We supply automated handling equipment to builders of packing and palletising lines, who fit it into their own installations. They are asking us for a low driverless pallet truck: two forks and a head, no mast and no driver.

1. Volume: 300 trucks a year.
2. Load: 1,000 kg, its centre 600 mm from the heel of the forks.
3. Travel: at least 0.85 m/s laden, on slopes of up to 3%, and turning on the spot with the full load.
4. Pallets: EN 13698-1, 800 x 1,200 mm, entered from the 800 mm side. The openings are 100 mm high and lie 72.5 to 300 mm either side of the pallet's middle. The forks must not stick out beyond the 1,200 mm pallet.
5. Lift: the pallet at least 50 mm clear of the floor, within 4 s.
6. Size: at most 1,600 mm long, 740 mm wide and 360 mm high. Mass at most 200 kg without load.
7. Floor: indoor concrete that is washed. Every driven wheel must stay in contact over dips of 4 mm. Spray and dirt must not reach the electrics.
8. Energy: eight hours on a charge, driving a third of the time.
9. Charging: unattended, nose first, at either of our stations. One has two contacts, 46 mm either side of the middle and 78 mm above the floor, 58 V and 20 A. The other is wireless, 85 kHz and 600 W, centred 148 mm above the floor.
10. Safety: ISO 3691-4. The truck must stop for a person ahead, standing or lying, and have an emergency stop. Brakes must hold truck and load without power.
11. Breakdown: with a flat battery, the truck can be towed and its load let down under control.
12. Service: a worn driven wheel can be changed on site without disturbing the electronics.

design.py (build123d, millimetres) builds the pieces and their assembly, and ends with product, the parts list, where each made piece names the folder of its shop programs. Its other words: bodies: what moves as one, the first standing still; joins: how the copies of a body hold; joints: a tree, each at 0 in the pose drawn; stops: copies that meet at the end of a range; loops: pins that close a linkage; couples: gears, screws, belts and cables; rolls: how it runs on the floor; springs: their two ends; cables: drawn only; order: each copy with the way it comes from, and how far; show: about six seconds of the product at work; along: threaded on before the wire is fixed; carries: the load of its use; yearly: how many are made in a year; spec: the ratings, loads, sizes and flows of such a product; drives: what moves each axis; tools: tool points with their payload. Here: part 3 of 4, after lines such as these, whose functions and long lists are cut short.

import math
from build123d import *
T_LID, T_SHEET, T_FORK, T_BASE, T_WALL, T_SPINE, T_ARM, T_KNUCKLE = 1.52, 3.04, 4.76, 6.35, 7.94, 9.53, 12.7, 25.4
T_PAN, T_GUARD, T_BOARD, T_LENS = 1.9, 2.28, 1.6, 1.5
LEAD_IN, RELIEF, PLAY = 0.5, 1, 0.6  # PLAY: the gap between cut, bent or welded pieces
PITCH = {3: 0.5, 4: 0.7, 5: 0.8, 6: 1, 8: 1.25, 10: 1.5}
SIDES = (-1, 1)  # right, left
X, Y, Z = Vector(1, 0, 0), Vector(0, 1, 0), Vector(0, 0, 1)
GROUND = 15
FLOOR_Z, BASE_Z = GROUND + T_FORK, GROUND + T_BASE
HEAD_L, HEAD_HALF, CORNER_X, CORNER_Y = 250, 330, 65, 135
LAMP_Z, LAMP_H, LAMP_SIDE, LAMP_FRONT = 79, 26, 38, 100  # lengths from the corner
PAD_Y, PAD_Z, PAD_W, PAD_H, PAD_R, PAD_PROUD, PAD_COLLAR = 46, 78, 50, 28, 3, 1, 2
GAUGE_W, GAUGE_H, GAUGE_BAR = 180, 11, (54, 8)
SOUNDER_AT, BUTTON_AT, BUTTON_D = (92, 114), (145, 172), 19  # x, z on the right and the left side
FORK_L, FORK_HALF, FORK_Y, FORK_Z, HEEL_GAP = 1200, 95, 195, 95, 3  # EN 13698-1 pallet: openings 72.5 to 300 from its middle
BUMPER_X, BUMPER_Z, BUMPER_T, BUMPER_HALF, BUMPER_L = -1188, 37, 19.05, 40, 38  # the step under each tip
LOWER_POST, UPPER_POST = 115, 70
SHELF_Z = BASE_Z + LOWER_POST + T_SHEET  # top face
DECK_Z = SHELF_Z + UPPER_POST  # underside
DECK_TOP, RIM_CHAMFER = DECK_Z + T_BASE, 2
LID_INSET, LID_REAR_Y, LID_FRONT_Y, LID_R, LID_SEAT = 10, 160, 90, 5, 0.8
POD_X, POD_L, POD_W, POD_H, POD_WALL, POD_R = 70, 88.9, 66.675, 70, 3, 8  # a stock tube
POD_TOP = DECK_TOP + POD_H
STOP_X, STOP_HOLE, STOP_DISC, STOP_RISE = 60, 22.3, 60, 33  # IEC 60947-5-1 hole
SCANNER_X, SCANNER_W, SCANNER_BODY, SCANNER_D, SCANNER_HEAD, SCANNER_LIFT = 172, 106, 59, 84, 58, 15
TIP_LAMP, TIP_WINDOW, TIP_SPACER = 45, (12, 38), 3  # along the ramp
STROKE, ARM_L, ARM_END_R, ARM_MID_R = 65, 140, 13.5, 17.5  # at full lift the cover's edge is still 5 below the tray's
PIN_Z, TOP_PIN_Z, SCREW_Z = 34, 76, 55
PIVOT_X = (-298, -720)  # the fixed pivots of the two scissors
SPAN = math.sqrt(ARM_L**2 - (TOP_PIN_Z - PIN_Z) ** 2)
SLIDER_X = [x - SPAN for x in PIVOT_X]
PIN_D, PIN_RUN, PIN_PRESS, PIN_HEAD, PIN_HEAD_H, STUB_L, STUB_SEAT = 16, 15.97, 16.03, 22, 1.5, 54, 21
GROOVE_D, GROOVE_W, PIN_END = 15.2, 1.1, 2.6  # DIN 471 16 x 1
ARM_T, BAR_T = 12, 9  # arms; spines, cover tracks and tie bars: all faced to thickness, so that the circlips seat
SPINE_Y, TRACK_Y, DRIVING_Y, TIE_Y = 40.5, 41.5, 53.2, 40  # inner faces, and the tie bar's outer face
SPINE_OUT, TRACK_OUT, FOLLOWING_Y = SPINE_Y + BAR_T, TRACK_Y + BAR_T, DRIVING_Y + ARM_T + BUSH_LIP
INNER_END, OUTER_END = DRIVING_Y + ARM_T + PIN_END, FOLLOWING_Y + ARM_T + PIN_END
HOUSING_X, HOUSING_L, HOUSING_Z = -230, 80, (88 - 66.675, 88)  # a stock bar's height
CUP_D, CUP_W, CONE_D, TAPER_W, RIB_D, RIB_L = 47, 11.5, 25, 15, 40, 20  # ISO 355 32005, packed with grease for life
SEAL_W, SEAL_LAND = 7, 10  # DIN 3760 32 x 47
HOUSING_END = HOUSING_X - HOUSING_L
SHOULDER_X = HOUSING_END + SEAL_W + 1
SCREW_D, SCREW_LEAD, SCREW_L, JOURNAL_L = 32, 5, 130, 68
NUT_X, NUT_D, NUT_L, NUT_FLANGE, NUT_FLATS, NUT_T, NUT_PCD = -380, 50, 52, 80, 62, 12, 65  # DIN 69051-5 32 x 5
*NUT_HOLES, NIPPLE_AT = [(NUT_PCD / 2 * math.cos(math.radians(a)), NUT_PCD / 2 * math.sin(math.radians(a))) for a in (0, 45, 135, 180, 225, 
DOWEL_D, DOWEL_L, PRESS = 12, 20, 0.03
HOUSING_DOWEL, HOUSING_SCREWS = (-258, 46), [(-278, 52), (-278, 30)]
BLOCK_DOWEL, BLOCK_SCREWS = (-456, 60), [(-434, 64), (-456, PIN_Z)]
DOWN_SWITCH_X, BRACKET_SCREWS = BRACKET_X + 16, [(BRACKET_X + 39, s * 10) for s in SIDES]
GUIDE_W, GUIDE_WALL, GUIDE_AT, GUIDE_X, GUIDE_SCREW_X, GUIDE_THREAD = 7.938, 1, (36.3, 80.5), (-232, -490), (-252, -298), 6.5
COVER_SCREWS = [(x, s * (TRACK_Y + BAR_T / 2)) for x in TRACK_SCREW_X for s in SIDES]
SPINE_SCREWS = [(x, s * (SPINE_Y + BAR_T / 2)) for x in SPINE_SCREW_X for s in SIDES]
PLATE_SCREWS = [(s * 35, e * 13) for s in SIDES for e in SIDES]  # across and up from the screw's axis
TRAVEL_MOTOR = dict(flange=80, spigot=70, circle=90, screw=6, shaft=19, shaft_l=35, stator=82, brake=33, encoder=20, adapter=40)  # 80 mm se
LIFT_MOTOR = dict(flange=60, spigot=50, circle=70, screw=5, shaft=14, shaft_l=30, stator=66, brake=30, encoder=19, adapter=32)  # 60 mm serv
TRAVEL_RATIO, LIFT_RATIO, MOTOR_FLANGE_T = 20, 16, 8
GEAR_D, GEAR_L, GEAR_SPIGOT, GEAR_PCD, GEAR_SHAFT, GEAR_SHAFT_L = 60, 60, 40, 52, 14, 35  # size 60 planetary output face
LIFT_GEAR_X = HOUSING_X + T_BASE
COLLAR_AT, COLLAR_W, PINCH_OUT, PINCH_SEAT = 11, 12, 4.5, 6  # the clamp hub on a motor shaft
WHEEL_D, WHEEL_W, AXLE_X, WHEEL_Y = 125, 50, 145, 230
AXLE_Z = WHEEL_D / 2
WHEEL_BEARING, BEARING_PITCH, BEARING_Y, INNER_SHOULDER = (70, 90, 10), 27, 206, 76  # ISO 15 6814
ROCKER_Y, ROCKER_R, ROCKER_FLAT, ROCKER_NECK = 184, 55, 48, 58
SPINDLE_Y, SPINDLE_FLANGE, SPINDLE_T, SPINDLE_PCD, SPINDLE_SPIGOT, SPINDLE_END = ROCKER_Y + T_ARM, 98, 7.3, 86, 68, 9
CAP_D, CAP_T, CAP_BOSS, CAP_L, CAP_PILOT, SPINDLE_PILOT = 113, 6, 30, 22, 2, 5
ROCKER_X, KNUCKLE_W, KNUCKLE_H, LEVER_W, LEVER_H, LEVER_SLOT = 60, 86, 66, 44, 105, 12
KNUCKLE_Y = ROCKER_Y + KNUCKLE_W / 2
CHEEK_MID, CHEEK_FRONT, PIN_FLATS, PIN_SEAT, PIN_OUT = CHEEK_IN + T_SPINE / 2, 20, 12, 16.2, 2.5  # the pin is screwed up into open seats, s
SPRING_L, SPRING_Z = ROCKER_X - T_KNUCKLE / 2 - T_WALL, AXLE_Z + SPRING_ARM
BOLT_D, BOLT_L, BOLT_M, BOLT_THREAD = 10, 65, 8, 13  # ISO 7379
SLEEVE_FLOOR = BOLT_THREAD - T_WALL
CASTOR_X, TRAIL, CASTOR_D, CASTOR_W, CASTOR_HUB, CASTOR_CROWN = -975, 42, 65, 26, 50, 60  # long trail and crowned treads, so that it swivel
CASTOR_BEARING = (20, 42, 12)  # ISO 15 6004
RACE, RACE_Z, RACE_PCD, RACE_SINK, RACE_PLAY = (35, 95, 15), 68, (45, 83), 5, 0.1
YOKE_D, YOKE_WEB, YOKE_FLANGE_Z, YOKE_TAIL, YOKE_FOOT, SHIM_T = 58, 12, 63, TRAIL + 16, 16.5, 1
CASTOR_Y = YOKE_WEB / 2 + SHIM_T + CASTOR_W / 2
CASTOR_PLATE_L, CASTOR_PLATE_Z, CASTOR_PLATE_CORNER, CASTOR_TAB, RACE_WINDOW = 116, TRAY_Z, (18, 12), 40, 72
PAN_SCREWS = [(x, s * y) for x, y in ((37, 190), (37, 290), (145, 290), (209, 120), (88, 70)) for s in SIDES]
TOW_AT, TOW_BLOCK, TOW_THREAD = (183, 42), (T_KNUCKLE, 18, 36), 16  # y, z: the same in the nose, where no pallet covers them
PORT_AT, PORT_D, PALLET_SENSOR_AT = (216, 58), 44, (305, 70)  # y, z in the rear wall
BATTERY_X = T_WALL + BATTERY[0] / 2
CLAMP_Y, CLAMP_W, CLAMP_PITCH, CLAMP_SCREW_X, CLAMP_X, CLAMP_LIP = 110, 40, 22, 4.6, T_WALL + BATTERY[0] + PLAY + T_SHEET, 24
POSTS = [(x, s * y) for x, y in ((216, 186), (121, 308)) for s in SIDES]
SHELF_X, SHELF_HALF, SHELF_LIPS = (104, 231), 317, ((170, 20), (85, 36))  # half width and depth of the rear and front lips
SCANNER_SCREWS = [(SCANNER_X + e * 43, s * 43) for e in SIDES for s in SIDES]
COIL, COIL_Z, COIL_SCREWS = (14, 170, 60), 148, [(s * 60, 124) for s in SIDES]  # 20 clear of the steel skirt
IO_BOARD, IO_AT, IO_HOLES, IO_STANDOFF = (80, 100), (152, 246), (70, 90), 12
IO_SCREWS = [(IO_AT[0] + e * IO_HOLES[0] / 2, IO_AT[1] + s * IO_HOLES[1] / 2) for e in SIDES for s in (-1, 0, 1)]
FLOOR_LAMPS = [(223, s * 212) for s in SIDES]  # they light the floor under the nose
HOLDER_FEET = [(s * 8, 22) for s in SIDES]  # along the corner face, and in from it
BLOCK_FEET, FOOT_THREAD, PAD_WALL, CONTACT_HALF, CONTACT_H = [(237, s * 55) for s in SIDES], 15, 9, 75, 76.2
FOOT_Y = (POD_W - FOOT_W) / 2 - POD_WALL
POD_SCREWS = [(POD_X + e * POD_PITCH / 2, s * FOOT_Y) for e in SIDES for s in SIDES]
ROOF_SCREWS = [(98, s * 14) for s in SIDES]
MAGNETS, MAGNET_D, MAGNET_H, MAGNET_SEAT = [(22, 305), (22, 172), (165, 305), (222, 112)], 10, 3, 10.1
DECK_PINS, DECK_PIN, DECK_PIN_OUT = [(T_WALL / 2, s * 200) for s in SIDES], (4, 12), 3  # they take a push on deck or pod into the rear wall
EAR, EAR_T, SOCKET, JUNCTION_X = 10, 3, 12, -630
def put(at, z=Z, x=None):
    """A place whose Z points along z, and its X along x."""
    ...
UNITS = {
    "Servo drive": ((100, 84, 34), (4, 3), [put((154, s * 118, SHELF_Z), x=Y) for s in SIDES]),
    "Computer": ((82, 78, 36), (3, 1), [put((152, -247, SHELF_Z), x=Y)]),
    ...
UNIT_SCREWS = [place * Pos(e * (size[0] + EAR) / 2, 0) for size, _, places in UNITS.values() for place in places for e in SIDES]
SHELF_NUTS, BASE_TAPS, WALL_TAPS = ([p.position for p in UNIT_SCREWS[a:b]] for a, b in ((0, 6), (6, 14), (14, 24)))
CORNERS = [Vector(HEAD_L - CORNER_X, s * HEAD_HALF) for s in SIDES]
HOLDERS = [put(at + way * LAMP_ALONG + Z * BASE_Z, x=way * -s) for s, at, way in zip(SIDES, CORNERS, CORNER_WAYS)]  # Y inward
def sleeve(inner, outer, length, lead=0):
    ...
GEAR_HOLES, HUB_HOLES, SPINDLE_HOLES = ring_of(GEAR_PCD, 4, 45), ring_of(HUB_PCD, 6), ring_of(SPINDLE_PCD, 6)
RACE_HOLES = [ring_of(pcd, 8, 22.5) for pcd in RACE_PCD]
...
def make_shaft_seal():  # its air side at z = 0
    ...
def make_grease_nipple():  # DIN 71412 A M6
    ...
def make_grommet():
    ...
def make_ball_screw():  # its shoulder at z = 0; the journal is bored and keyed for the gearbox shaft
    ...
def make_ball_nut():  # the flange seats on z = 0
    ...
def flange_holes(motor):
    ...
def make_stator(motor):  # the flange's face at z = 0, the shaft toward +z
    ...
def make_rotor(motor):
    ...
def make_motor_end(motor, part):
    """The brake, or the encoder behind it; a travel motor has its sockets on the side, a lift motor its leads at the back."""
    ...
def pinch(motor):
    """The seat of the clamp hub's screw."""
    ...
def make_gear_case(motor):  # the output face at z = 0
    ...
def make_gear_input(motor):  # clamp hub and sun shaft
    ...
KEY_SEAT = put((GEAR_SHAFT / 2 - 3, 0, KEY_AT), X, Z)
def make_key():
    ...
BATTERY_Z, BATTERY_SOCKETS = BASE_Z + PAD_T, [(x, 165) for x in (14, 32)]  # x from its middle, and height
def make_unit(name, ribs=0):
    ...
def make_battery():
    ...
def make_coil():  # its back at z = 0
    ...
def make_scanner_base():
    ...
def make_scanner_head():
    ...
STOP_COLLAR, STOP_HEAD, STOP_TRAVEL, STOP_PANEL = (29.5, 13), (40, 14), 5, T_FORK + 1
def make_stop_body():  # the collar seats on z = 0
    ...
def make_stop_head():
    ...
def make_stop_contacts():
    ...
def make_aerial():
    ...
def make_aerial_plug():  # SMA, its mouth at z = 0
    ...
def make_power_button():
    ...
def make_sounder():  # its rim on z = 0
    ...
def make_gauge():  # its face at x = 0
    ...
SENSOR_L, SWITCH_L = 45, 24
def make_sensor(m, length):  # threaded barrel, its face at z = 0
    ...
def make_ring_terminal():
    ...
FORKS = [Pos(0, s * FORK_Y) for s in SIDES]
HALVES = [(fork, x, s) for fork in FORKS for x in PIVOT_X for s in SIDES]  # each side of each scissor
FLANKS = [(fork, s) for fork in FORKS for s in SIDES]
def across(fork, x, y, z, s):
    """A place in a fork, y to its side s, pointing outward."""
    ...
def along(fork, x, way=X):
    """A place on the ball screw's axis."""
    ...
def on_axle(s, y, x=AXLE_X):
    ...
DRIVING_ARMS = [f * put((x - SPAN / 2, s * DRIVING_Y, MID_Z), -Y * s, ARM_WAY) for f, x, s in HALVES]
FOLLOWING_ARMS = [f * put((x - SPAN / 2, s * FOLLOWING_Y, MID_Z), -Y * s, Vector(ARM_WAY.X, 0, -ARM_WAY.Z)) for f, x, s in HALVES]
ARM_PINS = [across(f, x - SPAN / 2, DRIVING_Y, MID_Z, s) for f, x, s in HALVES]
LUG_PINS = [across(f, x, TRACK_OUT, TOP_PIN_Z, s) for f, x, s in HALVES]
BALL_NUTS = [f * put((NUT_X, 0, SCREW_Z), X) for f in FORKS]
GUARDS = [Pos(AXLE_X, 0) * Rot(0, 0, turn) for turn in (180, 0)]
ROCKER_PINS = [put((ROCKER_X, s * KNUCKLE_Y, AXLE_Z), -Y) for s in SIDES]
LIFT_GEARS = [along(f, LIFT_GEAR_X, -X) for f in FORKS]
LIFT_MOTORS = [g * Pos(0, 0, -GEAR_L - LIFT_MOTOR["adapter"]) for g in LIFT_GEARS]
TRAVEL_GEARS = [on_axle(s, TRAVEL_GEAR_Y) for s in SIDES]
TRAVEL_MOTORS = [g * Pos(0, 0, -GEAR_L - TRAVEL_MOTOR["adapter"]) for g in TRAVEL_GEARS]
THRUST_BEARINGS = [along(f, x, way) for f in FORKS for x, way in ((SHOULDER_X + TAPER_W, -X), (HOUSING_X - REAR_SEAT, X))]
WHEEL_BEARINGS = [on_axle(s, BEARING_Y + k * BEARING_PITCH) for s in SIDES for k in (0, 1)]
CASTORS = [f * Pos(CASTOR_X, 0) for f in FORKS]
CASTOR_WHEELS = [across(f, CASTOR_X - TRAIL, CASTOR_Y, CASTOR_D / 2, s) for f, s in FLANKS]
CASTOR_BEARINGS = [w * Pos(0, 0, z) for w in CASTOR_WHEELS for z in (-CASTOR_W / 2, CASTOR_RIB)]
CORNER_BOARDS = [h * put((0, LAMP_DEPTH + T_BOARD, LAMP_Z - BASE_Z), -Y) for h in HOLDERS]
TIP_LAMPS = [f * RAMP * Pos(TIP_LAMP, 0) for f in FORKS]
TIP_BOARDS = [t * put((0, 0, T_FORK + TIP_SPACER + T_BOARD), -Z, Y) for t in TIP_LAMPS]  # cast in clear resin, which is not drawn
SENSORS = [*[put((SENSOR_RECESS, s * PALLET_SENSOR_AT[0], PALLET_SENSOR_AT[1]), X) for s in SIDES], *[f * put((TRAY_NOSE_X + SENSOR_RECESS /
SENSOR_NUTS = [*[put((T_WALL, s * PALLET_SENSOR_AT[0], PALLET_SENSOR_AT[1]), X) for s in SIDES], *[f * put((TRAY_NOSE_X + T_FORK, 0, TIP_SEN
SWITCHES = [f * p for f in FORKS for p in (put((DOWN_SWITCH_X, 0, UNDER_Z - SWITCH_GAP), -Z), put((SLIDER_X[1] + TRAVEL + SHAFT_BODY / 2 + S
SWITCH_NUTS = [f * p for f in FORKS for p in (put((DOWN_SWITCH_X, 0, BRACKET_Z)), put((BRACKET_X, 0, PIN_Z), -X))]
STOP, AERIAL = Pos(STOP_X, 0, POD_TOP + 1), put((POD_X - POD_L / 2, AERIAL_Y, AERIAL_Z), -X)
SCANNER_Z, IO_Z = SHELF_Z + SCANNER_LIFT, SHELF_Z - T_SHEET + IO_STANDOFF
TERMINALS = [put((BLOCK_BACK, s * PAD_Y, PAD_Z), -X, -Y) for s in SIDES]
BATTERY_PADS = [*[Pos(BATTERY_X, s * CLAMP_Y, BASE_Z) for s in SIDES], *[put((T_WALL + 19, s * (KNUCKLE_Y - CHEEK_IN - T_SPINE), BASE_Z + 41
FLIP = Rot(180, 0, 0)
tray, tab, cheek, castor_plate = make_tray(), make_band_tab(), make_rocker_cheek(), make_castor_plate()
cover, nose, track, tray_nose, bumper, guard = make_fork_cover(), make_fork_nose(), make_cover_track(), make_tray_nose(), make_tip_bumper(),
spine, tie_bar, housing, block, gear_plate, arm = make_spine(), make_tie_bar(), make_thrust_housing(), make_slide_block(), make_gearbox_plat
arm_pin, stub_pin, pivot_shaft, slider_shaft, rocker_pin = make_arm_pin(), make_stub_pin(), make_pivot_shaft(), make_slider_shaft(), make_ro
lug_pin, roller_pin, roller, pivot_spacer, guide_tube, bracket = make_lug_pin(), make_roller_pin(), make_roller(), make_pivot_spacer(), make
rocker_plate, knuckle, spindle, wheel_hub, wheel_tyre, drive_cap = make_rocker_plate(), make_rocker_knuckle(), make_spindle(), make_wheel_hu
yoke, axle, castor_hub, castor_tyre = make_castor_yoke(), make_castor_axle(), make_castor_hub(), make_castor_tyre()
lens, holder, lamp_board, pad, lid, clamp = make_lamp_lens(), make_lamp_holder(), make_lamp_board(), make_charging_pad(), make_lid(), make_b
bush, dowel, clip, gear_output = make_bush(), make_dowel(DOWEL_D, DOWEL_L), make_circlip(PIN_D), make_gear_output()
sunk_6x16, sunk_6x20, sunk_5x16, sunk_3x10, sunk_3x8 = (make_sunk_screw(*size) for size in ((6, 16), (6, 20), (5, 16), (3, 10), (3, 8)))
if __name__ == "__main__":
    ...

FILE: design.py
    cap_8x25, cap_6x20, cap_5x25, cap_5x16, cap_4x14, cap_4x10, cap_4x8 = (make_cap_screw(*size) for size in ((8, 25), (6, 20), (5, 25), (5, 16), (4, 14), (4, 10), (4, 8)))
    button_4x12, button_4x8, button_3x8, button_3x6 = (make_button_screw(*size) for size in ((4, 12), (4, 8), (3, 8), (3, 6)))

    assembly = Compound(children=[
        Location() * make_base_plate(),  # Base plate-1
        Location() * make_rear_wall(),  # Rear wall-1
        Location() * make_skirt(),  # Skirt-1
        *[p * Pos(0, 0, -T_SHEET - T_BASE) * tab for p in BAND_SCREWS],  # Band tab
        *[put((ROCKER_X, s * (KNUCKLE_Y + e * CHEEK_MID), AXLE_Z), -Y) * cheek for s in SIDES for e in SIDES],  # Rocker cheek
        *[Pos(HEAD_L - T_SHEET, s * TOW_AT[0], BASE_Z) * make_tow_block() for s in SIDES],  # Tow block
        *[p * guard for p in GUARDS],  # Wheel guard
        *[p * make_guard_plate() for p in GUARDS],  # Guard plate
        *[p * make_boss_hood() for p in GUARDS],  # Boss hood
        Pos(0, 0, GROUND - T_PAN) * make_belly_pan(),  # Belly pan-1
        *[put((x, y, GROUND - T_PAN), -Z) * sunk_3x8 for x, y in PAN_SCREWS],  # Pan screw
        *[f * tray for f in FORKS],  # Tray
        *[f * tray_nose for f in FORKS],  # Tray nose
        *[f * Pos(0, 0, BUMPER_Z) * bumper for f in FORKS],  # Tip bumper
        *[c * Pos(0, 0, CASTOR_PLATE_Z) * castor_plate for c in CASTORS],  # Castor plate

        *[f * cover for f in FORKS],  # Fork cover
        *[f * nose for f in FORKS],  # Fork nose
        *[f * make_heel_lip() for f in FORKS],  # Heel lip
        *[f * Pos(0, s * (TRACK_Y + BAR_T / 2)) * track for f, s in FLANKS],  # Cover track
        *[f * Pos(x, y, FORK_Z) * sunk_6x16 for f in FORKS for x, y in COVER_SCREWS],  # Cover screw

        *[f * Pos(0, s * (SPINE_Y + BAR_T / 2)) * spine for f, s in FLANKS],  # Spine
        *[f * put((x, y, GROUND), -Z) * sunk_6x16 for f in FORKS for x, y in SPINE_SCREWS],  # Spine screw
        *[f * housing for f in FORKS],  # Thrust housing
        *[across(f, x, SPINE_OUT, z, s) * sunk_6x16 for f, s in FLANKS for x, z in HOUSING_SCREWS],  # Housing screw
        *[across(f, HOUSING_DOWEL[0], SPINE_OUT - DOWEL_L, HOUSING_DOWEL[1], s) * dowel for f, s in FLANKS],  # Housing dowel
        *[across(f, PIVOT_X[0], OUTER_END - STUB_L, PIN_Z, s) * stub_pin for f, s in FLANKS],  # Pivot stub
        *[across(f, PIVOT_X[1], 0, PIN_Z, 1) * pivot_shaft for f in FORKS],  # Pivot shaft
        *[across(f, PIVOT_X[0], SPINE_OUT + 0.05, PIN_Z, s) * pivot_spacer for f, s in FLANKS],  # Pivot spacer
        *[across(f, x, OUTER_END - PIN_END + 0.1, PIN_Z, s) * clip for f, x, s in HALVES],  # Pivot circlip
        *[f * put((GUIDE_X[0], s * GUIDE_AT[0], GUIDE_AT[1]), -X, -Y) * guide_tube for f, s in zip(FORKS, SIDES)],  # Guide tube
        *[f * Pos(x, s * GUIDE_AT[0], GUIDE_AT[1] + GUIDE_WALL) * button_3x6 for f, s in zip(FORKS, SIDES) for x in GUIDE_SCREW_X],  # Guide screw
        *[p * make_thrust_cup() for p in THRUST_BEARINGS],  # Thrust bearing cup
        *[p * make_thrust_cone() for p in THRUST_BEARINGS],  # Thrust bearing cone
        *[along(f, HOUSING_X - REAR_SEAT + TAPER_W) * make_lock_nut() for f in FORKS],  # Lock nut
        *[along(f, SHOULDER_X) * make_ball_screw() for f in FORKS],  # Ball screw
        *[along(f, HOUSING_END) * make_shaft_seal() for f in FORKS],  # Shaft seal
        *[p * make_ball_nut() for p in BALL_NUTS],  # Ball nut
        *[p * Pos(x, y, NUT_T) * cap_8x25 for p in BALL_NUTS for x, y in NUT_HOLES],  # Nut screw
        *[p * Pos(*NIPPLE_AT, NUT_T) * make_grease_nipple() for p in BALL_NUTS],  # Grease nipple
        *[f * block for f in FORKS],  # Slide block
        *[f * Pos(0, s * (TIE_Y - BAR_T / 2)) * tie_bar for f, s in FLANKS],  # Tie bar
        *[across(f, x, TIE_Y, z, s) * sunk_6x16 for f, s in FLANKS for x, z in BLOCK_SCREWS],  # Block screw
        *[across(f, BLOCK_DOWEL[0], TIE_Y - DOWEL_L, BLOCK_DOWEL[1], s) * dowel for f, s in FLANKS],  # Block dowel
        *[across(f, SLIDER_X[0], INNER_END - STUB_L, PIN_Z, s) * stub_pin for f, s in FLANKS],  # Slider stub
        *[across(f, SLIDER_X[1], 0, PIN_Z, 1) * slider_shaft for f in FORKS],  # Slider shaft
        *[across(f, x - SPAN, y - 0.05, z, s) * roller for f, x, s in HALVES for y, z in ((SPINE_Y, PIN_Z), (TRACK_Y, TOP_PIN_Z))],  # Roller
        *[across(f, x - SPAN, INNER_END - PIN_END + 0.1, PIN_Z, s) * clip for f, x, s in HALVES],  # Slider circlip
        *[p * arm for p in DRIVING_ARMS + FOLLOWING_ARMS],  # Scissor arm
        *[p * Pos(k * ARM_L / 2, 0) * bush for arms, seats in ((DRIVING_ARMS, (-1, 1)), (FOLLOWING_ARMS, (0, 1))) for p in arms for k in seats],  # Arm bush
        *[p * arm_pin for p in ARM_PINS],  # Arm pin
        *[p * lug_pin for p in LUG_PINS],  # Lug pin
        *[f * put((x - SPAN, s * FOLLOWING_Y, TOP_PIN_Z), -Y * s) * roller_pin for f, x, s in HALVES],  # Roller pin
        *[p * Pos(0, 0, length - PIN_END + 0.1) * clip for pins in zip(ARM_PINS, LUG_PINS) for p, length in zip(pins, (ARM_PIN_L, LUG_PIN_L))],  # Arm circlip
        *[along(f, HOUSING_X) * gear_plate for f in FORKS],  # Gearbox plate
        *[along(f, LIFT_GEAR_X) * Pos(x, y) * cap_5x16 for f in FORKS for x, y in PLATE_SCREWS],  # Plate screw
        *[g * make_gear_case(LIFT_MOTOR) for g in LIFT_GEARS],  # Lift gearbox case
        *[g * make_gear_input(LIFT_MOTOR) for g in LIFT_GEARS],  # Lift gearbox input
        *[g * gear_output for g in LIFT_GEARS],  # Lift gearbox output
        *[m * make_stator(LIFT_MOTOR) for m in LIFT_MOTORS],  # Lift motor stator
        *[m * make_rotor(LIFT_MOTOR) for m in LIFT_MOTORS],  # Lift motor rotor

        *[m * make_motor_end(LIFT_MOTOR, "brake") for m in LIFT_MOTORS],  # Lift motor brake
        *[m * make_motor_end(LIFT_MOTOR, "encoder") for m in LIFT_MOTORS],  # Lift motor encoder
        *[m * put((x, y, -MOTOR_FLANGE_T), -Z) * cap_5x16 for m in LIFT_MOTORS for x, y in flange_holes(LIFT_MOTOR)],  # Lift motor screw
        *[g * pinch(motor) * cap_5x16 for gears, motor in ((LIFT_GEARS, LIFT_MOTOR), (TRAVEL_GEARS, TRAVEL_MOTOR)) for g in gears],  # Hub screw
        *[g * KEY_SEAT * make_key() for g in LIFT_GEARS + TRAVEL_GEARS],  # Key
        *[g * Pos(x, y, t) * sunk_5x16 for gears, t in ((LIFT_GEARS, T_BASE), (TRAVEL_GEARS, SPINDLE_END)) for g in gears for x, y in GEAR_HOLES],  # Gearbox screw

        *[on_axle(s, ROCKER_Y) * rocker_plate for s in SIDES],  # Rocker plate
        *[put((ROCKER_X, s * KNUCKLE_Y, AXLE_Z), X) * knuckle for s in SIDES],  # Rocker knuckle
        *[put((ROCKER_X, s * (KNUCKLE_Y + e * KNUCKLE_W / 2), AXLE_Z), Y * s * e) * bush for s in SIDES for e in SIDES],  # Rocker bush
        *[p * rocker_pin for p in ROCKER_PINS],  # Rocker pin
        *[p * put((0, -PIN_FLATS / 2, e * CHEEK_MID), -Y) * cap_6x20 for p in ROCKER_PINS for e in SIDES],  # Rocker screw
        *[put((T_WALL, s * KNUCKLE_Y, SPRING_Z), X) * make_rocker_spring() for s in SIDES],  # Rocker spring
        *[put((T_WALL, s * KNUCKLE_Y, SPRING_Z), X) * make_bump_sleeve() for s in SIDES],  # Bump sleeve
        *[put((T_WALL + SLEEVE_FLOOR, s * KNUCKLE_Y, SPRING_Z), X) * make_spring_bolt() for s in SIDES],  # Spring bolt
        *[on_axle(s, SPINDLE_Y) * spindle for s in SIDES],  # Spindle
        *[on_axle(s, ROCKER_Y) * put((x, y, 0), -Z) * sunk_6x20 for s in SIDES for x, y in SPINDLE_HOLES],  # Spindle screw
        *[p * make_inner_ring(WHEEL_BEARING) for p in WHEEL_BEARINGS],  # Wheel bearing inner ring
        *[p * make_outer_ring(WHEEL_BEARING) for p in WHEEL_BEARINGS],  # Wheel bearing outer ring
        *[on_axle(s, BEARING_Y + WHEEL_BEARING[2]) * make_bearing_spacer() for s in SIDES],  # Bearing spacer
        *[on_axle(s, BEARING_Y + BEARING_PITCH + WHEEL_BEARING[2]) * make_bearing_washer() for s in SIDES],  # Bearing washer
        *[on_axle(s, SPINDLE_Y + SPINDLE_GROOVE) * make_circlip(WHEEL_BEARING[0]) for s in SIDES],  # Wheel circlip
        *[on_axle(s, WHEEL_Y) * wheel_hub for s in SIDES],  # Wheel hub
        *[on_axle(s, WHEEL_Y) * wheel_tyre for s in SIDES],  # Wheel tyre
        *[on_axle(s, WHEEL_Y + WHEEL_W / 2) * drive_cap for s in SIDES],  # Drive cap
        *[on_axle(s, WHEEL_Y + WHEEL_W / 2 + CAP_T) * Pos(x, y) * sunk_5x16 for s in SIDES for x, y in HUB_HOLES],  # Wheel screw
        *[g * make_gear_case(TRAVEL_MOTOR) for g in TRAVEL_GEARS],  # Travel gearbox case
        *[g * make_gear_input(TRAVEL_MOTOR) for g in TRAVEL_GEARS],  # Travel gearbox input
        *[g * gear_output for g in TRAVEL_GEARS],  # Travel gearbox output
        *[m * make_stator(TRAVEL_MOTOR) for m in TRAVEL_MOTORS],  # Travel motor stator
        *[m * make_rotor(TRAVEL_MOTOR) for m in TRAVEL_MOTORS],  # Travel motor rotor
        *[m * make_motor_end(TRAVEL_MOTOR, "brake") for m in TRAVEL_MOTORS],  # Travel motor brake
        *[m * make_motor_end(TRAVEL_MOTOR, "encoder") for m in TRAVEL_MOTORS],  # Travel motor encoder
        *[m * put((x, y, -MOTOR_FLANGE_T), -Z) * cap_6x20 for m in TRAVEL_MOTORS for x, y in flange_holes(TRAVEL_MOTOR)],  # Travel motor screw

        *[c * Pos(0, 0, RACE_Z) * make_race_ring(True) for c in CASTORS],  # Race outer ring
        *[c * Pos(0, 0, RACE_Z) * make_race_ring(False) for c in CASTORS],  # Race inner ring
        *[c * put((x, y, RACE_Z + RACE_SINK), -Z) * cap_4x14 for c in CASTORS for x, y in RACE_HOLES[1]],  # Race screw
        *[c * Pos(x, y, RACE_Z + RACE[2] - RACE_SINK) * cap_4x14 for c in CASTORS for x, y in RACE_HOLES[0]],  # Yoke screw
        *[c * yoke for c in CASTORS],  # Castor yoke
        *[across(f, CASTOR_X - TRAIL, 0, CASTOR_D / 2, 1) * axle for f in FORKS],  # Castor axle
        *[w * Pos(0, 0, -CASTOR_W / 2 - SHIM_T) * sleeve(20.1, 26, SHIM_T) for w in CASTOR_WHEELS],  # Castor shim
        *[w * Pos(0, 0, AXLE_GROOVE - CASTOR_Y) * make_circlip(CASTOR_BEARING[0]) for w in CASTOR_WHEELS],  # Castor circlip
        *[p * make_inner_ring(CASTOR_BEARING) for p in CASTOR_BEARINGS],  # Castor bearing inner ring
        *[p * make_outer_ring(CASTOR_BEARING) for p in CASTOR_BEARINGS],  # Castor bearing outer ring
        *[w * castor_hub for w in CASTOR_WHEELS],  # Castor hub
        *[w * castor_tyre for w in CASTOR_WHEELS],  # Castor tyre

        Location() * make_band(),  # Band-1
        *[p * button_4x8 for p in BAND_SCREWS],  # Band screw
        *[Pos(at + Z * (LAMP_Z - PLAY / 2)) * turn * lens for at, turn in zip(CORNERS, (Location(), FLIP))],  # Lamp lens
        *[h * holder for h in HOLDERS],  # Lamp holder
        *[h * Pos(x, y, 4) * cap_4x10 for h in HOLDERS for x, y in HOLDER_FEET],  # Holder screw
        *[p * lamp_board for p in CORNER_BOARDS + TIP_BOARDS],  # Lamp board
        *[p * Pos(x, y, T_BOARD) * make_tapping_screw() for p in CORNER_BOARDS for x, y in LAMP_BOARD_HOLES],  # Corner lamp screw
        *[p * put((x, y, 0), -Z) * button_3x8 for p in TIP_BOARDS for x, y in LAMP_BOARD_HOLES],  # Tip lamp screw
        *[p * Pos(x, y, T_BOARD) * sleeve(3.2, 6, TIP_SPACER) for p in TIP_BOARDS for x, y in LAMP_BOARD_HOLES],  # Tip lamp spacer
        *[p * Pos(0, 0, T_FORK) * make_tip_lens() for p in TIP_LAMPS],  # Tip lens
        Pos(HEAD_L, 0, DECK_Z) * make_gauge_bezel(),  # Gauge bezel-1
        Pos(HEAD_L, 0, DECK_Z - GAUGE_H + GAUGE_BAR[1] / 2) * make_gauge(),  # Battery gauge-1
        BUTTON * make_power_button(),  # Power button-1
        BUTTON * Pos(0, 0, -T_SHEET - 3) * make_nut(BUTTON_D, 22, 3),  # Power button nut-1
        SOUNDER * Pos(0, 0, -T_SHEET) * make_sounder(),  # Sounder-1
        Location() * make_contact_block(),  # Contact block-1
        *[put((x, y, GROUND), -Z) * make_sunk_screw(5, 20) for x, y in BLOCK_FEET],  # Contact block screw
        *[put((PAD_BACK, s * PAD_Y, PAD_Z), -X) * pad for s in SIDES],  # Charging pad
        *[p * Pos(0, 0, -PAD_WALL) * sleeve(5.3, PAD_SLEEVE, PAD_WALL) for p in TERMINALS],  # Pad sleeve
        *[p * make_ring_terminal() for p in TERMINALS],  # Ring terminal
        *[p * Pos(0, 0, 1) * cap_5x16 for p in TERMINALS],  # Pad screw
        Pos(0, 0, DECK_TOP) * make_deck(),  # Deck-1
        Pos(SCANNER_X, 0, DECK_TOP) * make_scanner_lip(),  # Scanner lip-1
        *[Pos(x, y, DECK_Z + DECK_PIN_OUT - DECK_PIN[1]) * make_dowel(*DECK_PIN) for x, y in DECK_PINS],  # Deck pin
        *[Pos(x, y, DECK_TOP - LID_SEAT) * sunk_5x16 for x, y in POSTS],  # Deck screw
        *[Pos(x, s * y, DECK_TOP - LID_SEAT - MAGNET_H) * make_magnet() for s in SIDES for x, y in MAGNETS],  # Magnet
        *[Pos(0, 0, DECK_TOP - LID_SEAT + T_LID / 2) * turn * lid for turn in (FLIP, Location())],  # Lid
        Pos(POD_X, 0, DECK_TOP) * make_pod_wall(),  # Pod wall-1
        Pos(0, 0, POD_TOP) * make_pod_top(),  # Pod top-1
        *[Pos(POD_X, s * FOOT_Y, DECK_TOP) * make_pod_foot() for s in SIDES],  # Pod foot
        *[put((x, y, DECK_Z), -Z) * button_4x12 for x, y in POD_SCREWS],  # Pod screw
        Pos(0, 0, POD_TOP) * make_roof(),  # Roof-1
        *[Pos(x, y, POD_TOP + T_SHEET) * button_4x8 for x, y in ROOF_SCREWS],  # Roof screw
        Pos(STOP_X, 0, POD_TOP) * sleeve(STOP_HOLE, STOP_DISC, 1),  # Stop disc-1
        STOP * make_stop_body(),  # Stop button body-1
        STOP * make_stop_head(),  # Stop button head-1
        STOP * Pos(0, 0, -STOP_PANEL - 6) * sleeve(22, 29, 6),  # Stop button nut-1
        STOP * make_stop_contacts(),  # Stop button contacts-1
        AERIAL * make_aerial(),  # Aerial-1
        AERIAL * Pos(0, 0, -POD_WALL - 2) * make_nut(6.35, 8, 2),  # Aerial nut-1
        AERIAL * Pos(0, 0, -6) * make_aerial_plug(),  # Aerial plug-1
        Pos(SCANNER_X, 0, SCANNER_Z) * make_scanner_base(),  # Scanner base-1
        Pos(SCANNER_X, 0, SCANNER_Z + SCANNER_BODY) * make_scanner_head(),  # Scanner head-1
        *[Pos(x, y, SHELF_Z) * sleeve(5.3, 10, SCANNER_LIFT) for x, y in SCANNER_SCREWS],  # Scanner spacer
        *[put((x, y, SHELF_Z - T_SHEET), -Z) * cap_5x25 for x, y in SCANNER_SCREWS],  # Scanner screw

        Pos(0, 0, SHELF_Z) * make_shelf(),  # Shelf-1
        *[Pos(x, y, BASE_Z) * make_post(LOWER_POST, 6) for x, y in POSTS],  # Shelf post
        *[Pos(x, y, SHELF_Z) * make_post(UPPER_POST, 10) for x, y in POSTS],  # Deck post
        *[put(p - Z * T_SHEET, -Z) * make_clinch_nut() for p in SHELF_NUTS],  # Clinch nut
        *[Pos(x, y, SHELF_Z - T_SHEET) * sleeve(3, 4.2, IO_STANDOFF) for x, y in IO_SCREWS],  # Board standoff
        Pos(*IO_AT, IO_Z) * make_io_board(),  # IO board-1
        *[Pos(x, y, IO_Z + T_BOARD) * button_3x8 for x, y in IO_SCREWS],  # Board screw
        *[p * make_unit("Servo drive", 9) for p in UNITS["Servo drive"][2]],  # Servo drive
        UNITS["Computer"][2][0] * make_unit("Computer", 7),  # Computer-1
        UNITS["Converter"][2][0] * make_unit("Converter", 6),  # Converter-1
        UNITS["Rectifier"][2][0] * make_unit("Rectifier", 6),  # Rectifier-1
        UNITS["Braking resistor"][2][0] * make_unit("Braking resistor", 5),  # Braking resistor-1
        UNITS["Precharge resistor"][2][0] * make_unit("Precharge resistor"),  # Precharge resistor-1
        *[p * make_unit("Contactor") for p in UNITS["Contactor"][2]],  # Contactor
        UNITS["Safety relay"][2][0] * make_unit("Safety relay"),  # Safety relay-1
        UNITS["Fuse holder"][2][0] * make_unit("Fuse holder"),  # Fuse holder-1
        UNITS["Bus block"][2][0] * make_unit("Bus block"),  # Bus block-1
        *[p * make_unit("Junction box") for p in UNITS["Junction box"][2]],  # Junction box
        *[p * Pos(0, 0, EAR_T) * cap_4x10 for p in UNIT_SCREWS[:6] + UNIT_SCREWS[14:24]],  # Unit screw
        *[p * Pos(0, 0, EAR_T) * cap_4x8 for p in UNIT_SCREWS[6:14] + UNIT_SCREWS[24:]],  # Base screw
        put((SHELF_X[1], 0, COIL_Z), X) * make_coil(),  # Charging coil-1
        *[put((SHELF_X[1] - T_SHEET, y, z), -X) * cap_4x10 for y, z in COIL_SCREWS],  # Coil screw
        Pos(BATTERY_X, 0, BATTERY_Z) * make_battery(),  # Battery-1
        *[p * make_battery_pad() for p in BATTERY_PADS],  # Battery pad
        *[put((BATTERY_X, s * CLAMP_Y, CLAMP_Z), -Z) * make_foam_pad() for s in SIDES],  # Foam pad
        *[Pos(0, s * CLAMP_Y, DECK_Z) * clamp for s in SIDES],  # Battery clamp
        *[Pos(x, y, DECK_Z) * sunk_3x10 for x, y in CLAMP_SCREWS],  # Clamp screw
        *[put((0, s * PORT_AT[0], PORT_AT[1]), X) * make_grommet() for s in SIDES],  # Grommet
        *[p * make_sensor(12, SENSOR_L) for p in SENSORS],  # Photo sensor
        *[p * make_nut(12, 18, 6) for p in SENSOR_NUTS],  # Sensor nut
        *[Pos(x, y, GROUND) * make_sensor(8, SWITCH_L) for x, y in FLOOR_LAMPS],  # Floor lamp
        *[Pos(x, y, BASE_Z) * make_nut(8, 13, 4) for x, y in FLOOR_LAMPS],  # Floor lamp nut
        *[p * make_sensor(8, SWITCH_L) for p in SWITCHES],  # Lift switch
        *[p * make_nut(8, 13, 4) for p in SWITCH_NUTS],  # Switch nut
        *[f * bracket for f in FORKS],  # Switch bracket
        *[f * Pos(x, y, FLOOR_Z + T_SHEET) * cap_4x8 for f in FORKS for x, y in BRACKET_SCREWS],  # Bracket screw
    ])


# ================================================================ product
S355, S235, C45, ALLOY, FREE_CUTTING = "structural steel S355", "mild steel S235", "steel C45", "alloy steel 42CrMo4", "free-cutting steel 11SMnPb30"
BLACK, WHITE, OXIDE, ZINC, PHOSPHATED = "#17181b paint", "white paint", "blackened steel", "zinc steel", "phosphated steel"
HANDS = ("right", "left")


def made(name, material, finish, *threads, folder=None):
    return {name: {"folder": folder or name.lower().replace(" ", "_"), "material": material, "finish": finish, **({"threads": list(threads)} if threads else {})}}


def standard(code, *names, **looks):
    return {name: {"bought": code, **looks} for name in names}


def bought(name, what, material, finish, grams, *threads):
    return {name: {"bought": what, "material": material, "finish": finish, "grams": grams, **({"threads": list(threads)} if threads else {})}}


def thread(male, d, z0, z1, at=(0, 0), pitch=None):
    return {"male": male, "d": d, "pitch": pitch or PITCH[d], "from": [*at, z0], "to": [*at, z1]}


def drive_unit(name, motor, motor_name, motor_grams, gear_name, gear_grams):
    back = -GEAR_L - motor["adapter"]
    taps = [thread(False, 5, 0, -12, p) for p in GEAR_HOLES] + [thread(False, motor["screw"], back, back + 14, p) for p in flange_holes(motor)]
    finishes = (("stator", "black paint"), ("rotor", "bright steel"), ("brake", "grey steel"), ("encoder", "black plastic"))
    pieces = {k: v for (part, finish), grams in zip(finishes, motor_grams) for k, v in bought(f"{name} motor {part}", motor_name, "steel", finish, grams).items()}
    clamp_thread = {**thread(False, 5, 0, 0), "from": pinch(motor).position - Y * (PINCH_SEAT + 1), "to": pinch(motor).position - Y * (PINCH_SEAT + 12)}
    return {**pieces, **bought(f"{name} gearbox case", gear_name, "steel", "aluminium", gear_grams, *taps),
            **bought(f"{name} gearbox input", gear_name, "steel", "bright steel", 120, clamp_thread), **bought(f"{name} gearbox output", gear_name, "steel", "bright steel", 280)}


def circlip(size, grams, *names):
    return {k: v for name in names for k, v in bought(name, f"shaft circlip DIN 471 {size}", "spring steel", "blackened spring steel", grams).items()}


def nth(name, each, k):
    """The k-th run of so many copies, counted from 0."""
    return [f"{name}-{each * k + i + 1}" for i in range(each)]


def runs(k, **counts):
    """The k-th run of several pieces."""
    return [copy for name, each in counts.items() for copy in nth(name.replace("_", " "), each, k)]


def one(name, k=0):
    return f"{name}-{k + 1}"


def step(copies, way=None, travel=30):
    return {"put": [copies] if isinstance(copies, str) else copies, **({"from": way, "travel": travel} if way else {})}


def group(name, *steps):
    return {"group": name, "steps": list(steps)}


BALL_SCREW, RACE_NAME = "ball screw and nut 32 x 5 with wipers, thread 120 long, static 63 kN", "bolted crossed roller bearing 35 x 95 x 15, both rings counterbored, static 22.3 kN"
STOP_NAME, SCANNER_NAME = "emergency stop button 22 mm, low 40 mm head, twist release, 2 NC", "safety laser scanner 24 V 10 W, PL d, with two OSSD outputs and navigation data"
PIECES = {
    **made("Base plate", S355, BLACK), **made("Rear wall", S355, BLACK), **made("Skirt", S235, BLACK), **made("Band tab", S235, BLACK), **made("Rocker cheek", S355, BLACK), **made("Tow block", S355, BLACK),
    **made("Wheel guard", "steel DC01", BLACK), **made("Guard plate", "steel DC01", BLACK), **made("Belly pan", "steel DC01", BLACK), **made("Tip bumper", "foam", "black foam"), **made("Switch bracket", S235, ZINC),
    **made("Tray", S355, BLACK), **made("Tray nose", S235, BLACK), **made("Castor plate", S355, BLACK), **made("Fork cover", S235, BLACK), **made("Fork nose", S235, BLACK),  # the tray is of the cold-forming grade S355MC (EN 10149-2)
    **made("Cover track", S355, ZINC), **made("Spine", S355, ZINC), **made("Tie bar", S355, ZINC), **made("Scissor arm", S355, ZINC),
    **made("Thrust housing", C45, OXIDE), **made("Slide block", C45, OXIDE), **made("Gearbox plate", S355, ZINC),
    **made("Arm pin", ALLOY, OXIDE), **made("Lug pin", ALLOY, OXIDE), **made("Roller pin", ALLOY, OXIDE), **made("Pivot stub", ALLOY, OXIDE, folder="stub_pin"), **made("Slider stub", ALLOY, OXIDE, folder="stub_pin"),
    **made("Pivot shaft", ALLOY, OXIDE), **made("Slider shaft", ALLOY, OXIDE), **made("Rocker pin", ALLOY, OXIDE), **made("Roller", "phosphor bronze", "bronze"),
    **made("Pivot spacer", FREE_CUTTING, ZINC), **made("Guide tube", "aluminium 6063-T6", "aluminium"),
    **made("Rocker plate", S355, "grey paint"), **made("Rocker knuckle", S355, "grey paint"), **made("Spindle", C45, OXIDE), **made("Wheel hub", C45, PHOSPHATED), **made("Drive cap", C45, OXIDE),
    **made("Wheel tyre", "TPU", "#8c1c34 plastic"), **made("Castor tyre", "TPU", "#8c1c34 plastic"),  # polyurethane cast onto the primed hub, 93 Shore A on the drive wheels and 75 Shore D on the castors
    **made("Bearing spacer", C45, OXIDE), **made("Bearing washer", "steel DC01", ZINC), **made("Rocker spring", "spring steel", "blackened spring steel"), **made("Bump sleeve", FREE_CUTTING, ZINC),
    **made("Castor yoke", C45, OXIDE), **made("Castor axle", ALLOY, OXIDE), **made("Castor hub", C45, PHOSPHATED),
    **made("Band", "ABS", "white plastic"), **made("Deck", "aluminium 6061-T6", "#202226 paint"), **made("Lid", "steel DC01", WHITE), **made("Roof", S355, WHITE),
    **made("Pod wall", S235, BLACK), **made("Pod top", S235, BLACK), **made("Pod foot", S235, BLACK),
    **made("Gauge bezel", "PA12", "black plastic"), **made("Contact block", "acetal (POM)", "black plastic"), **made("Lamp holder", "PA12", "white plastic"), **made("Boss hood", "PA12", "black plastic"),
    **made("Lamp lens", "acrylic", "#ff9a6e plastic"), **made("Tip lens", "acrylic", "#2a50ff plastic"), **made("Charging pad", "copper", "copper"),
    **made("Shelf", "aluminium 5052-H32", "aluminium"), **made("Battery clamp", S235, BLACK), **made("Battery pad", "rubber EPDM", "black rubber"), **made("Heel lip", "rubber EPDM", "black rubber"), **made("Scanner lip", "rubber EPDM", "black rubber"), **made("Foam pad", "foam", "black foam"),
    **made("IO board", "FR4", "green"), **made("Lamp board", "FR4", "white"),

    **standard("ISO10642 M6x16", "Cover screw", "Spine screw", "Housing screw", "Block screw", finish=OXIDE), **standard("ISO10642 M6x20", "Spindle screw"), **standard("ISO10642 M3x10", "Clamp screw"),
    **standard("ISO10642 M5x16", "Gearbox screw", "Wheel screw", "Deck screw"), **standard("ISO4762 M8x25", "Nut screw"), **standard("ISO4762 M6x20", "Travel motor screw", "Rocker screw"),
    **standard("ISO4762 M5x16", "Plate screw", "Lift motor screw", "Hub screw", "Pad screw"), **standard("ISO4762 M5x25", "Scanner screw"), **standard("ISO4762 M4x14", "Race screw", "Yoke screw"),
    **standard("ISO4762 M4x10", "Holder screw", "Unit screw", "Coil screw"), **standard("ISO4762 M4x8", "Base screw", "Bracket screw"), **standard("ISO7380 M4x12", "Pod screw"),
    **standard("ISO7380 M4x8", "Band screw", "Roof screw", finish=WHITE), **standard("ISO7380 M3x8", "Tip lamp screw", "Board screw"), **standard("TAPPING 2.9x9.5", "Corner lamp screw"),
    **standard("ISO2338 12x20", "Housing dowel", "Block dowel"), **standard("ISO2338 4x12", "Deck pin"), **standard("ISO4035 M12x1", "Sensor nut"), **standard("ISO4035 M8x1", "Switch nut", "Floor lamp nut"), **standard("MAGNET 10x3", "Magnet"),
    **standard("ISO10642 M5x20", "Contact block screw"), **standard("ISO10642 M3x8", "Pan screw"), **standard("ISO7380 M3x6", "Guide screw"), **standard("CLINCH M4", "Clinch nut"), **standard("STANDOFF M3x12", "Board standoff"),
    **standard("BEARING 6004", "Castor bearing inner ring", "Castor bearing outer ring"),
    **circlip("16 x 1, groove 15.2 x 1.1", 0.8, "Arm circlip", "Pivot circlip", "Slider circlip"),
    **circlip("20 x 1.2, groove 19 x 1.3", 1.3, "Castor circlip"), **circlip("70 x 2.5, groove 67 x 2.65", 22, "Wheel circlip"),
    **bought("Arm bush", "flanged composite bush 16 x 18 x 12, flange 24", "mild steel strip with sintered bronze and PTFE lining", "tin-plated steel", 6.3),
    **bought("Rocker bush", "flanged composite bush 16 x 18 x 12, flange 24", "mild steel strip with sintered bronze and PTFE lining", "tin-plated steel", 6.3),
    **bought("Thrust bearing cup", "taper roller bearing 32005, 25 x 47 x 15", "bearing steel 100Cr6", "ground steel", 38),
    **bought("Thrust bearing cone", "taper roller bearing 32005, 25 x 47 x 15", "bearing steel 100Cr6", "ground steel", 75),
    **bought("Wheel bearing inner ring", "sealed ball bearing 6814-2RS, 70 x 90 x 10", "bearing steel 100Cr6", "ground steel", 55),
    **bought("Wheel bearing outer ring", "sealed ball bearing 6814-2RS, 70 x 90 x 10", "bearing steel 100Cr6", "ground steel", 85),
    **bought("Race outer ring", RACE_NAME, "bearing steel", "ground steel", 371), **bought("Race inner ring", RACE_NAME, "bearing steel", "ground steel", 249),
    **bought("Lock nut", "self-locking bearing lock nut KM5 M25x1.5", "steel", OXIDE, 28, thread(False, CONE_D, 0, 7, pitch=1.5)),
    **bought("Ball screw", BALL_SCREW, "bearing steel", "bright steel", 1040, thread(True, SCREW_D, -SCREW_L, -SEAL_LAND, pitch=SCREW_LEAD), thread(True, CONE_D, JOURNAL_L - 20, JOURNAL_L, pitch=1.5)),
    **bought("Ball nut", BALL_SCREW, "bearing steel", "grey steel", 619, thread(False, SCREW_D, NUT_T - NUT_L, NUT_T, pitch=SCREW_LEAD), thread(False, 6, NUT_T, NUT_T - 8, NIPPLE_AT)),
    **bought("Shaft seal", "rotary shaft seal 32 x 47 x 7, DIN 3760 A, NBR", "rubber NBR", "black rubber", 11),
    **bought("Grease nipple", "cone-head grease nipple M6 of the ball nut", "steel", ZINC, 3, thread(True, 6, 0, -5.5)),
    **bought("Key", "parallel key DIN6885 A 5 x 5 x 25, steel C45", C45, "bright steel", 4.7),
    **bought("Castor shim", "shim ring DIN 988 20 x 26 x 1", "spring steel", "bright steel", 1.7),
    **bought("Spring bolt", "shoulder screw 10 x 65, M8, ISO 7379, 12.9", "alloy steel", OXIDE, 55, thread(True, BOLT_M, 0, -BOLT_THREAD)),
    **bought("Shelf post", "male-female hexagon standoff M5 x 115 + 6, 8 across flats, steel", "steel", ZINC, 48, thread(True, 5, 0, -6), thread(False, 5, LOWER_POST, LOWER_POST - 14)),
    **bought("Deck post", "male-female hexagon standoff M5 x 70 + 10, 8 across flats, steel", "steel", ZINC, 30, thread(True, 5, 0, -10), thread(False, 5, UPPER_POST, UPPER_POST - 14)),
    **bought("Scanner spacer", "aluminium spacer 5.3 x 10 x 15", "aluminium", "aluminium", 2.3), **bought("Tip lamp spacer", "spacer sleeve 3.2 x 6 x 3, nylon", "PA6", "white plastic", 0.1),
    **bought("Pad sleeve", "brass spacer 5.3 x 8 x 9", "brass", "brass", 2.2),
    **bought("Grommet", "rubber grommet for a 44 mm hole in 8 mm plate", "rubber", "black rubber", 8), **bought("Ring terminal", "ring terminal M5, 6 mm2", "copper", "tin-plated copper", 3),
    **drive_unit("Travel", TRAVEL_MOTOR, "servo motor 48 V 750 W, 2.4 N m at 3000 rpm, with 24 V 3.2 N m spring brake and 2500-line encoder", (1800, 550, 650, 100), "sealed planetary gearbox 20:1, size 60, 44 N m", 1100),
    **drive_unit("Lift", LIFT_MOTOR, "servo motor 48 V 400 W, 1.27 N m at 3000 rpm, with 24 V 1.3 N m spring brake and multi-turn encoder", (900, 280, 380, 70), "sealed planetary gearbox 16:1, size 60, 44 N m", 800),
    **bought("Battery", "lithium iron phosphate battery 51.2 V 20 Ah with management board, main switch, protection, thermistors and carrying strap", "steel", "#2c4f8c paint", 9000),
    **bought("Servo drive", "dual-axis servo drive 48 V, 2 x 20 A, 60 A peak, with safe torque off, separately fed brake outputs, release input, dynamic brake on axis 2, chopper and CAN", "aluminium", "dark grey paint", 520),
    **bought("Computer", "fanless navigation computer 24 V 15 W with radio, gyro, Ethernet and CAN", "aluminium", "aluminium", 480),
    **bought("Converter", "DC converter 48 V to 24 V 150 W, fused", "aluminium", "aluminium", 280),
    **bought("Rectifier", "charging receiver 58 V 20 A with rectifier, relay for contact charging and CAN", "aluminium", "aluminium", 320),
    **bought("Braking resistor", "aluminium-housed braking resistor 3.3 ohm 60 W", "aluminium", "aluminium", 75), **bought("Precharge resistor", "aluminium-housed precharge resistor 22 ohm 25 W", "aluminium", "aluminium", 30),
    **bought("Charging coil", "wireless charging receiver coil 85 kHz 600 W, on ferrite and a shield, with brass inserts", "PA6", "dark grey plastic", 350, *[thread(False, 4, 0, 8, (y, z - COIL_Z)) for y, z in COIL_SCREWS]),
    **bought("Contactor", "DC contactor 48 V 100 A, 24 V coil, with mirror contact", "PA6", "black plastic", 160),
    **bought("Safety relay", "configurable safety relay 24 V, PL e: eight inputs, monitored reset, contactor feedback, four outputs of 2 A", "PA6", "yellow plastic", 170),
    **bought("Fuse holder", "fuse holder with 60 A 58 V fuse and a 10 A tap", "PA6", "red plastic", 60), **bought("Bus block", "negative bus block 100 A", "PA6", "black plastic", 70),
    **bought("Junction box", "passive sensor junction box 24 V, four M8 sockets", "PA6", "yellow plastic", 55),
    **bought("Scanner base", SCANNER_NAME, "aluminium", "black paint", 560, *[thread(False, 5, 0, 10, (x - SCANNER_X, y)) for x, y in SCANNER_SCREWS]),
    **bought("Scanner head", SCANNER_NAME, "acrylic", "#6a1018 plastic", 240),
    **bought("Stop button body", STOP_NAME, "PA6", "yellow plastic", 14, thread(True, 22, -13, -0.5, pitch=1.5)), **bought("Stop button head", STOP_NAME, "PA6", "red plastic", 14),
    **bought("Stop button nut", STOP_NAME, "PA6", "grey plastic", 4, thread(False, 22, 0, 6, pitch=1.5)), **bought("Stop button contacts", STOP_NAME, "PA6", "grey plastic", 28),

    **bought("Stop disc", "yellow emergency stop backing plate 60 mm", "ABS", "yellow plastic", 3),
    **bought("Aerial", "stub aerial 2.4 and 5 GHz, SMA bulkhead", "ABS", "black plastic", 6, thread(True, 6.35, 0, -11, pitch=0.7)),
    **bought("Aerial plug", "SMA plug for 2 mm coaxial cable", "brass", "brass", 3, thread(False, 6.35, 0, -5, pitch=0.7)),
    **bought("Aerial nut", "SMA panel nut 1/4-36", "brass", "brass", 0.5, thread(False, 6.35, 0, 2, pitch=0.7)),
    **bought("Power button", "lit push button 19 mm 24 V, 2 NO", "stainless steel", "stainless steel", 20, thread(True, BUTTON_D, 0, -16, pitch=1)),
    **bought("Power button nut", "panel nut M19x1", "brass", "nickel", 4, thread(False, BUTTON_D, 0, 3, pitch=1)),
    **bought("Sounder", "sounder 24 V 30 mA", "ABS", "black plastic", 9), **bought("Battery gauge", "LED battery gauge 24 V, CAN", "PC", "#b8f0d0 plastic", 12),
    **bought("Photo sensor", "photoelectric sensor M12x1 24 V, PNP, on while the way is clear", "brass", "nickel", 22, thread(True, 12, 0, SENSOR_L - 5, pitch=1)),
    **bought("Floor lamp", "blue LED lamp M8x1 24 V 20 mA", "brass", "#2a50ff plastic", 6, thread(True, 8, 0, SWITCH_L - 5, pitch=1)),
    **bought("Lift switch", "inductive proximity switch M8x1 24 V, PNP, short body", "stainless steel", "stainless steel", 9, thread(True, 8, 0, SWITCH_L - 5, pitch=1)),
}

bodies, joints, loops, couples, stops, springs, drives, wheels = {"frame": []}, [], [], [], [], [], [], []
joins, order = [], []  # screws in the lifts, rockers, wheels and castors are set with medium thread-locker


def hinge(name, on, at, axis, **more):
    joints.append({"name": name, "type": "hinge", "on": on, "moves": name, "at": at, "axis": axis, **more})


def join(how, copies, to):
    joins.extend([copy, to, how] for copy in ([copies] if isinstance(copies, str) else copies))


# ---------------------------------------------------------------- chassis: MAG fillet welds, then powder
join("weld", ["Rear wall-1", "Skirt-1", *nth("Rocker cheek", 4, 0), *nth("Wheel guard", 2, 0), *nth("Tow block", 2, 0)], "Base plate-1")
join("weld", ["Skirt-1", *nth("Rocker cheek", 4, 0), *nth("Tray", 2, 0)], "Rear wall-1")  # the cheeks are held in line by a dummy pin
join("weld", nth("Band tab", 4, 0), "Skirt-1")
order += [*[group(f"{hand} guard", step(one("Wheel guard", k)), step(one("Guard plate", k), -Y * SIDES[k])) for k, hand in enumerate(HANDS)],
          step("Base plate-1"), step("Rear wall-1", -X), step(nth("Rocker cheek", 4, 0), Z, 200), *[step(f"@{hand} guard", Z, 200) for hand in HANDS], step(nth("Tow block", 2, 0), Z, 60), step("Skirt-1", X, 260), step(nth("Band tab", 4, 0), Z, 60),
          step(nth("Tray", 2, 0), -X), step(nth("Castor plate", 2, 0), Z), step(nth("Tray nose", 2, 0), -Z, 80),
          step(["Braking resistor-1", "Precharge resistor-1"], Z, 200), step(nth("Base screw", 4, 1), Z, 190)]
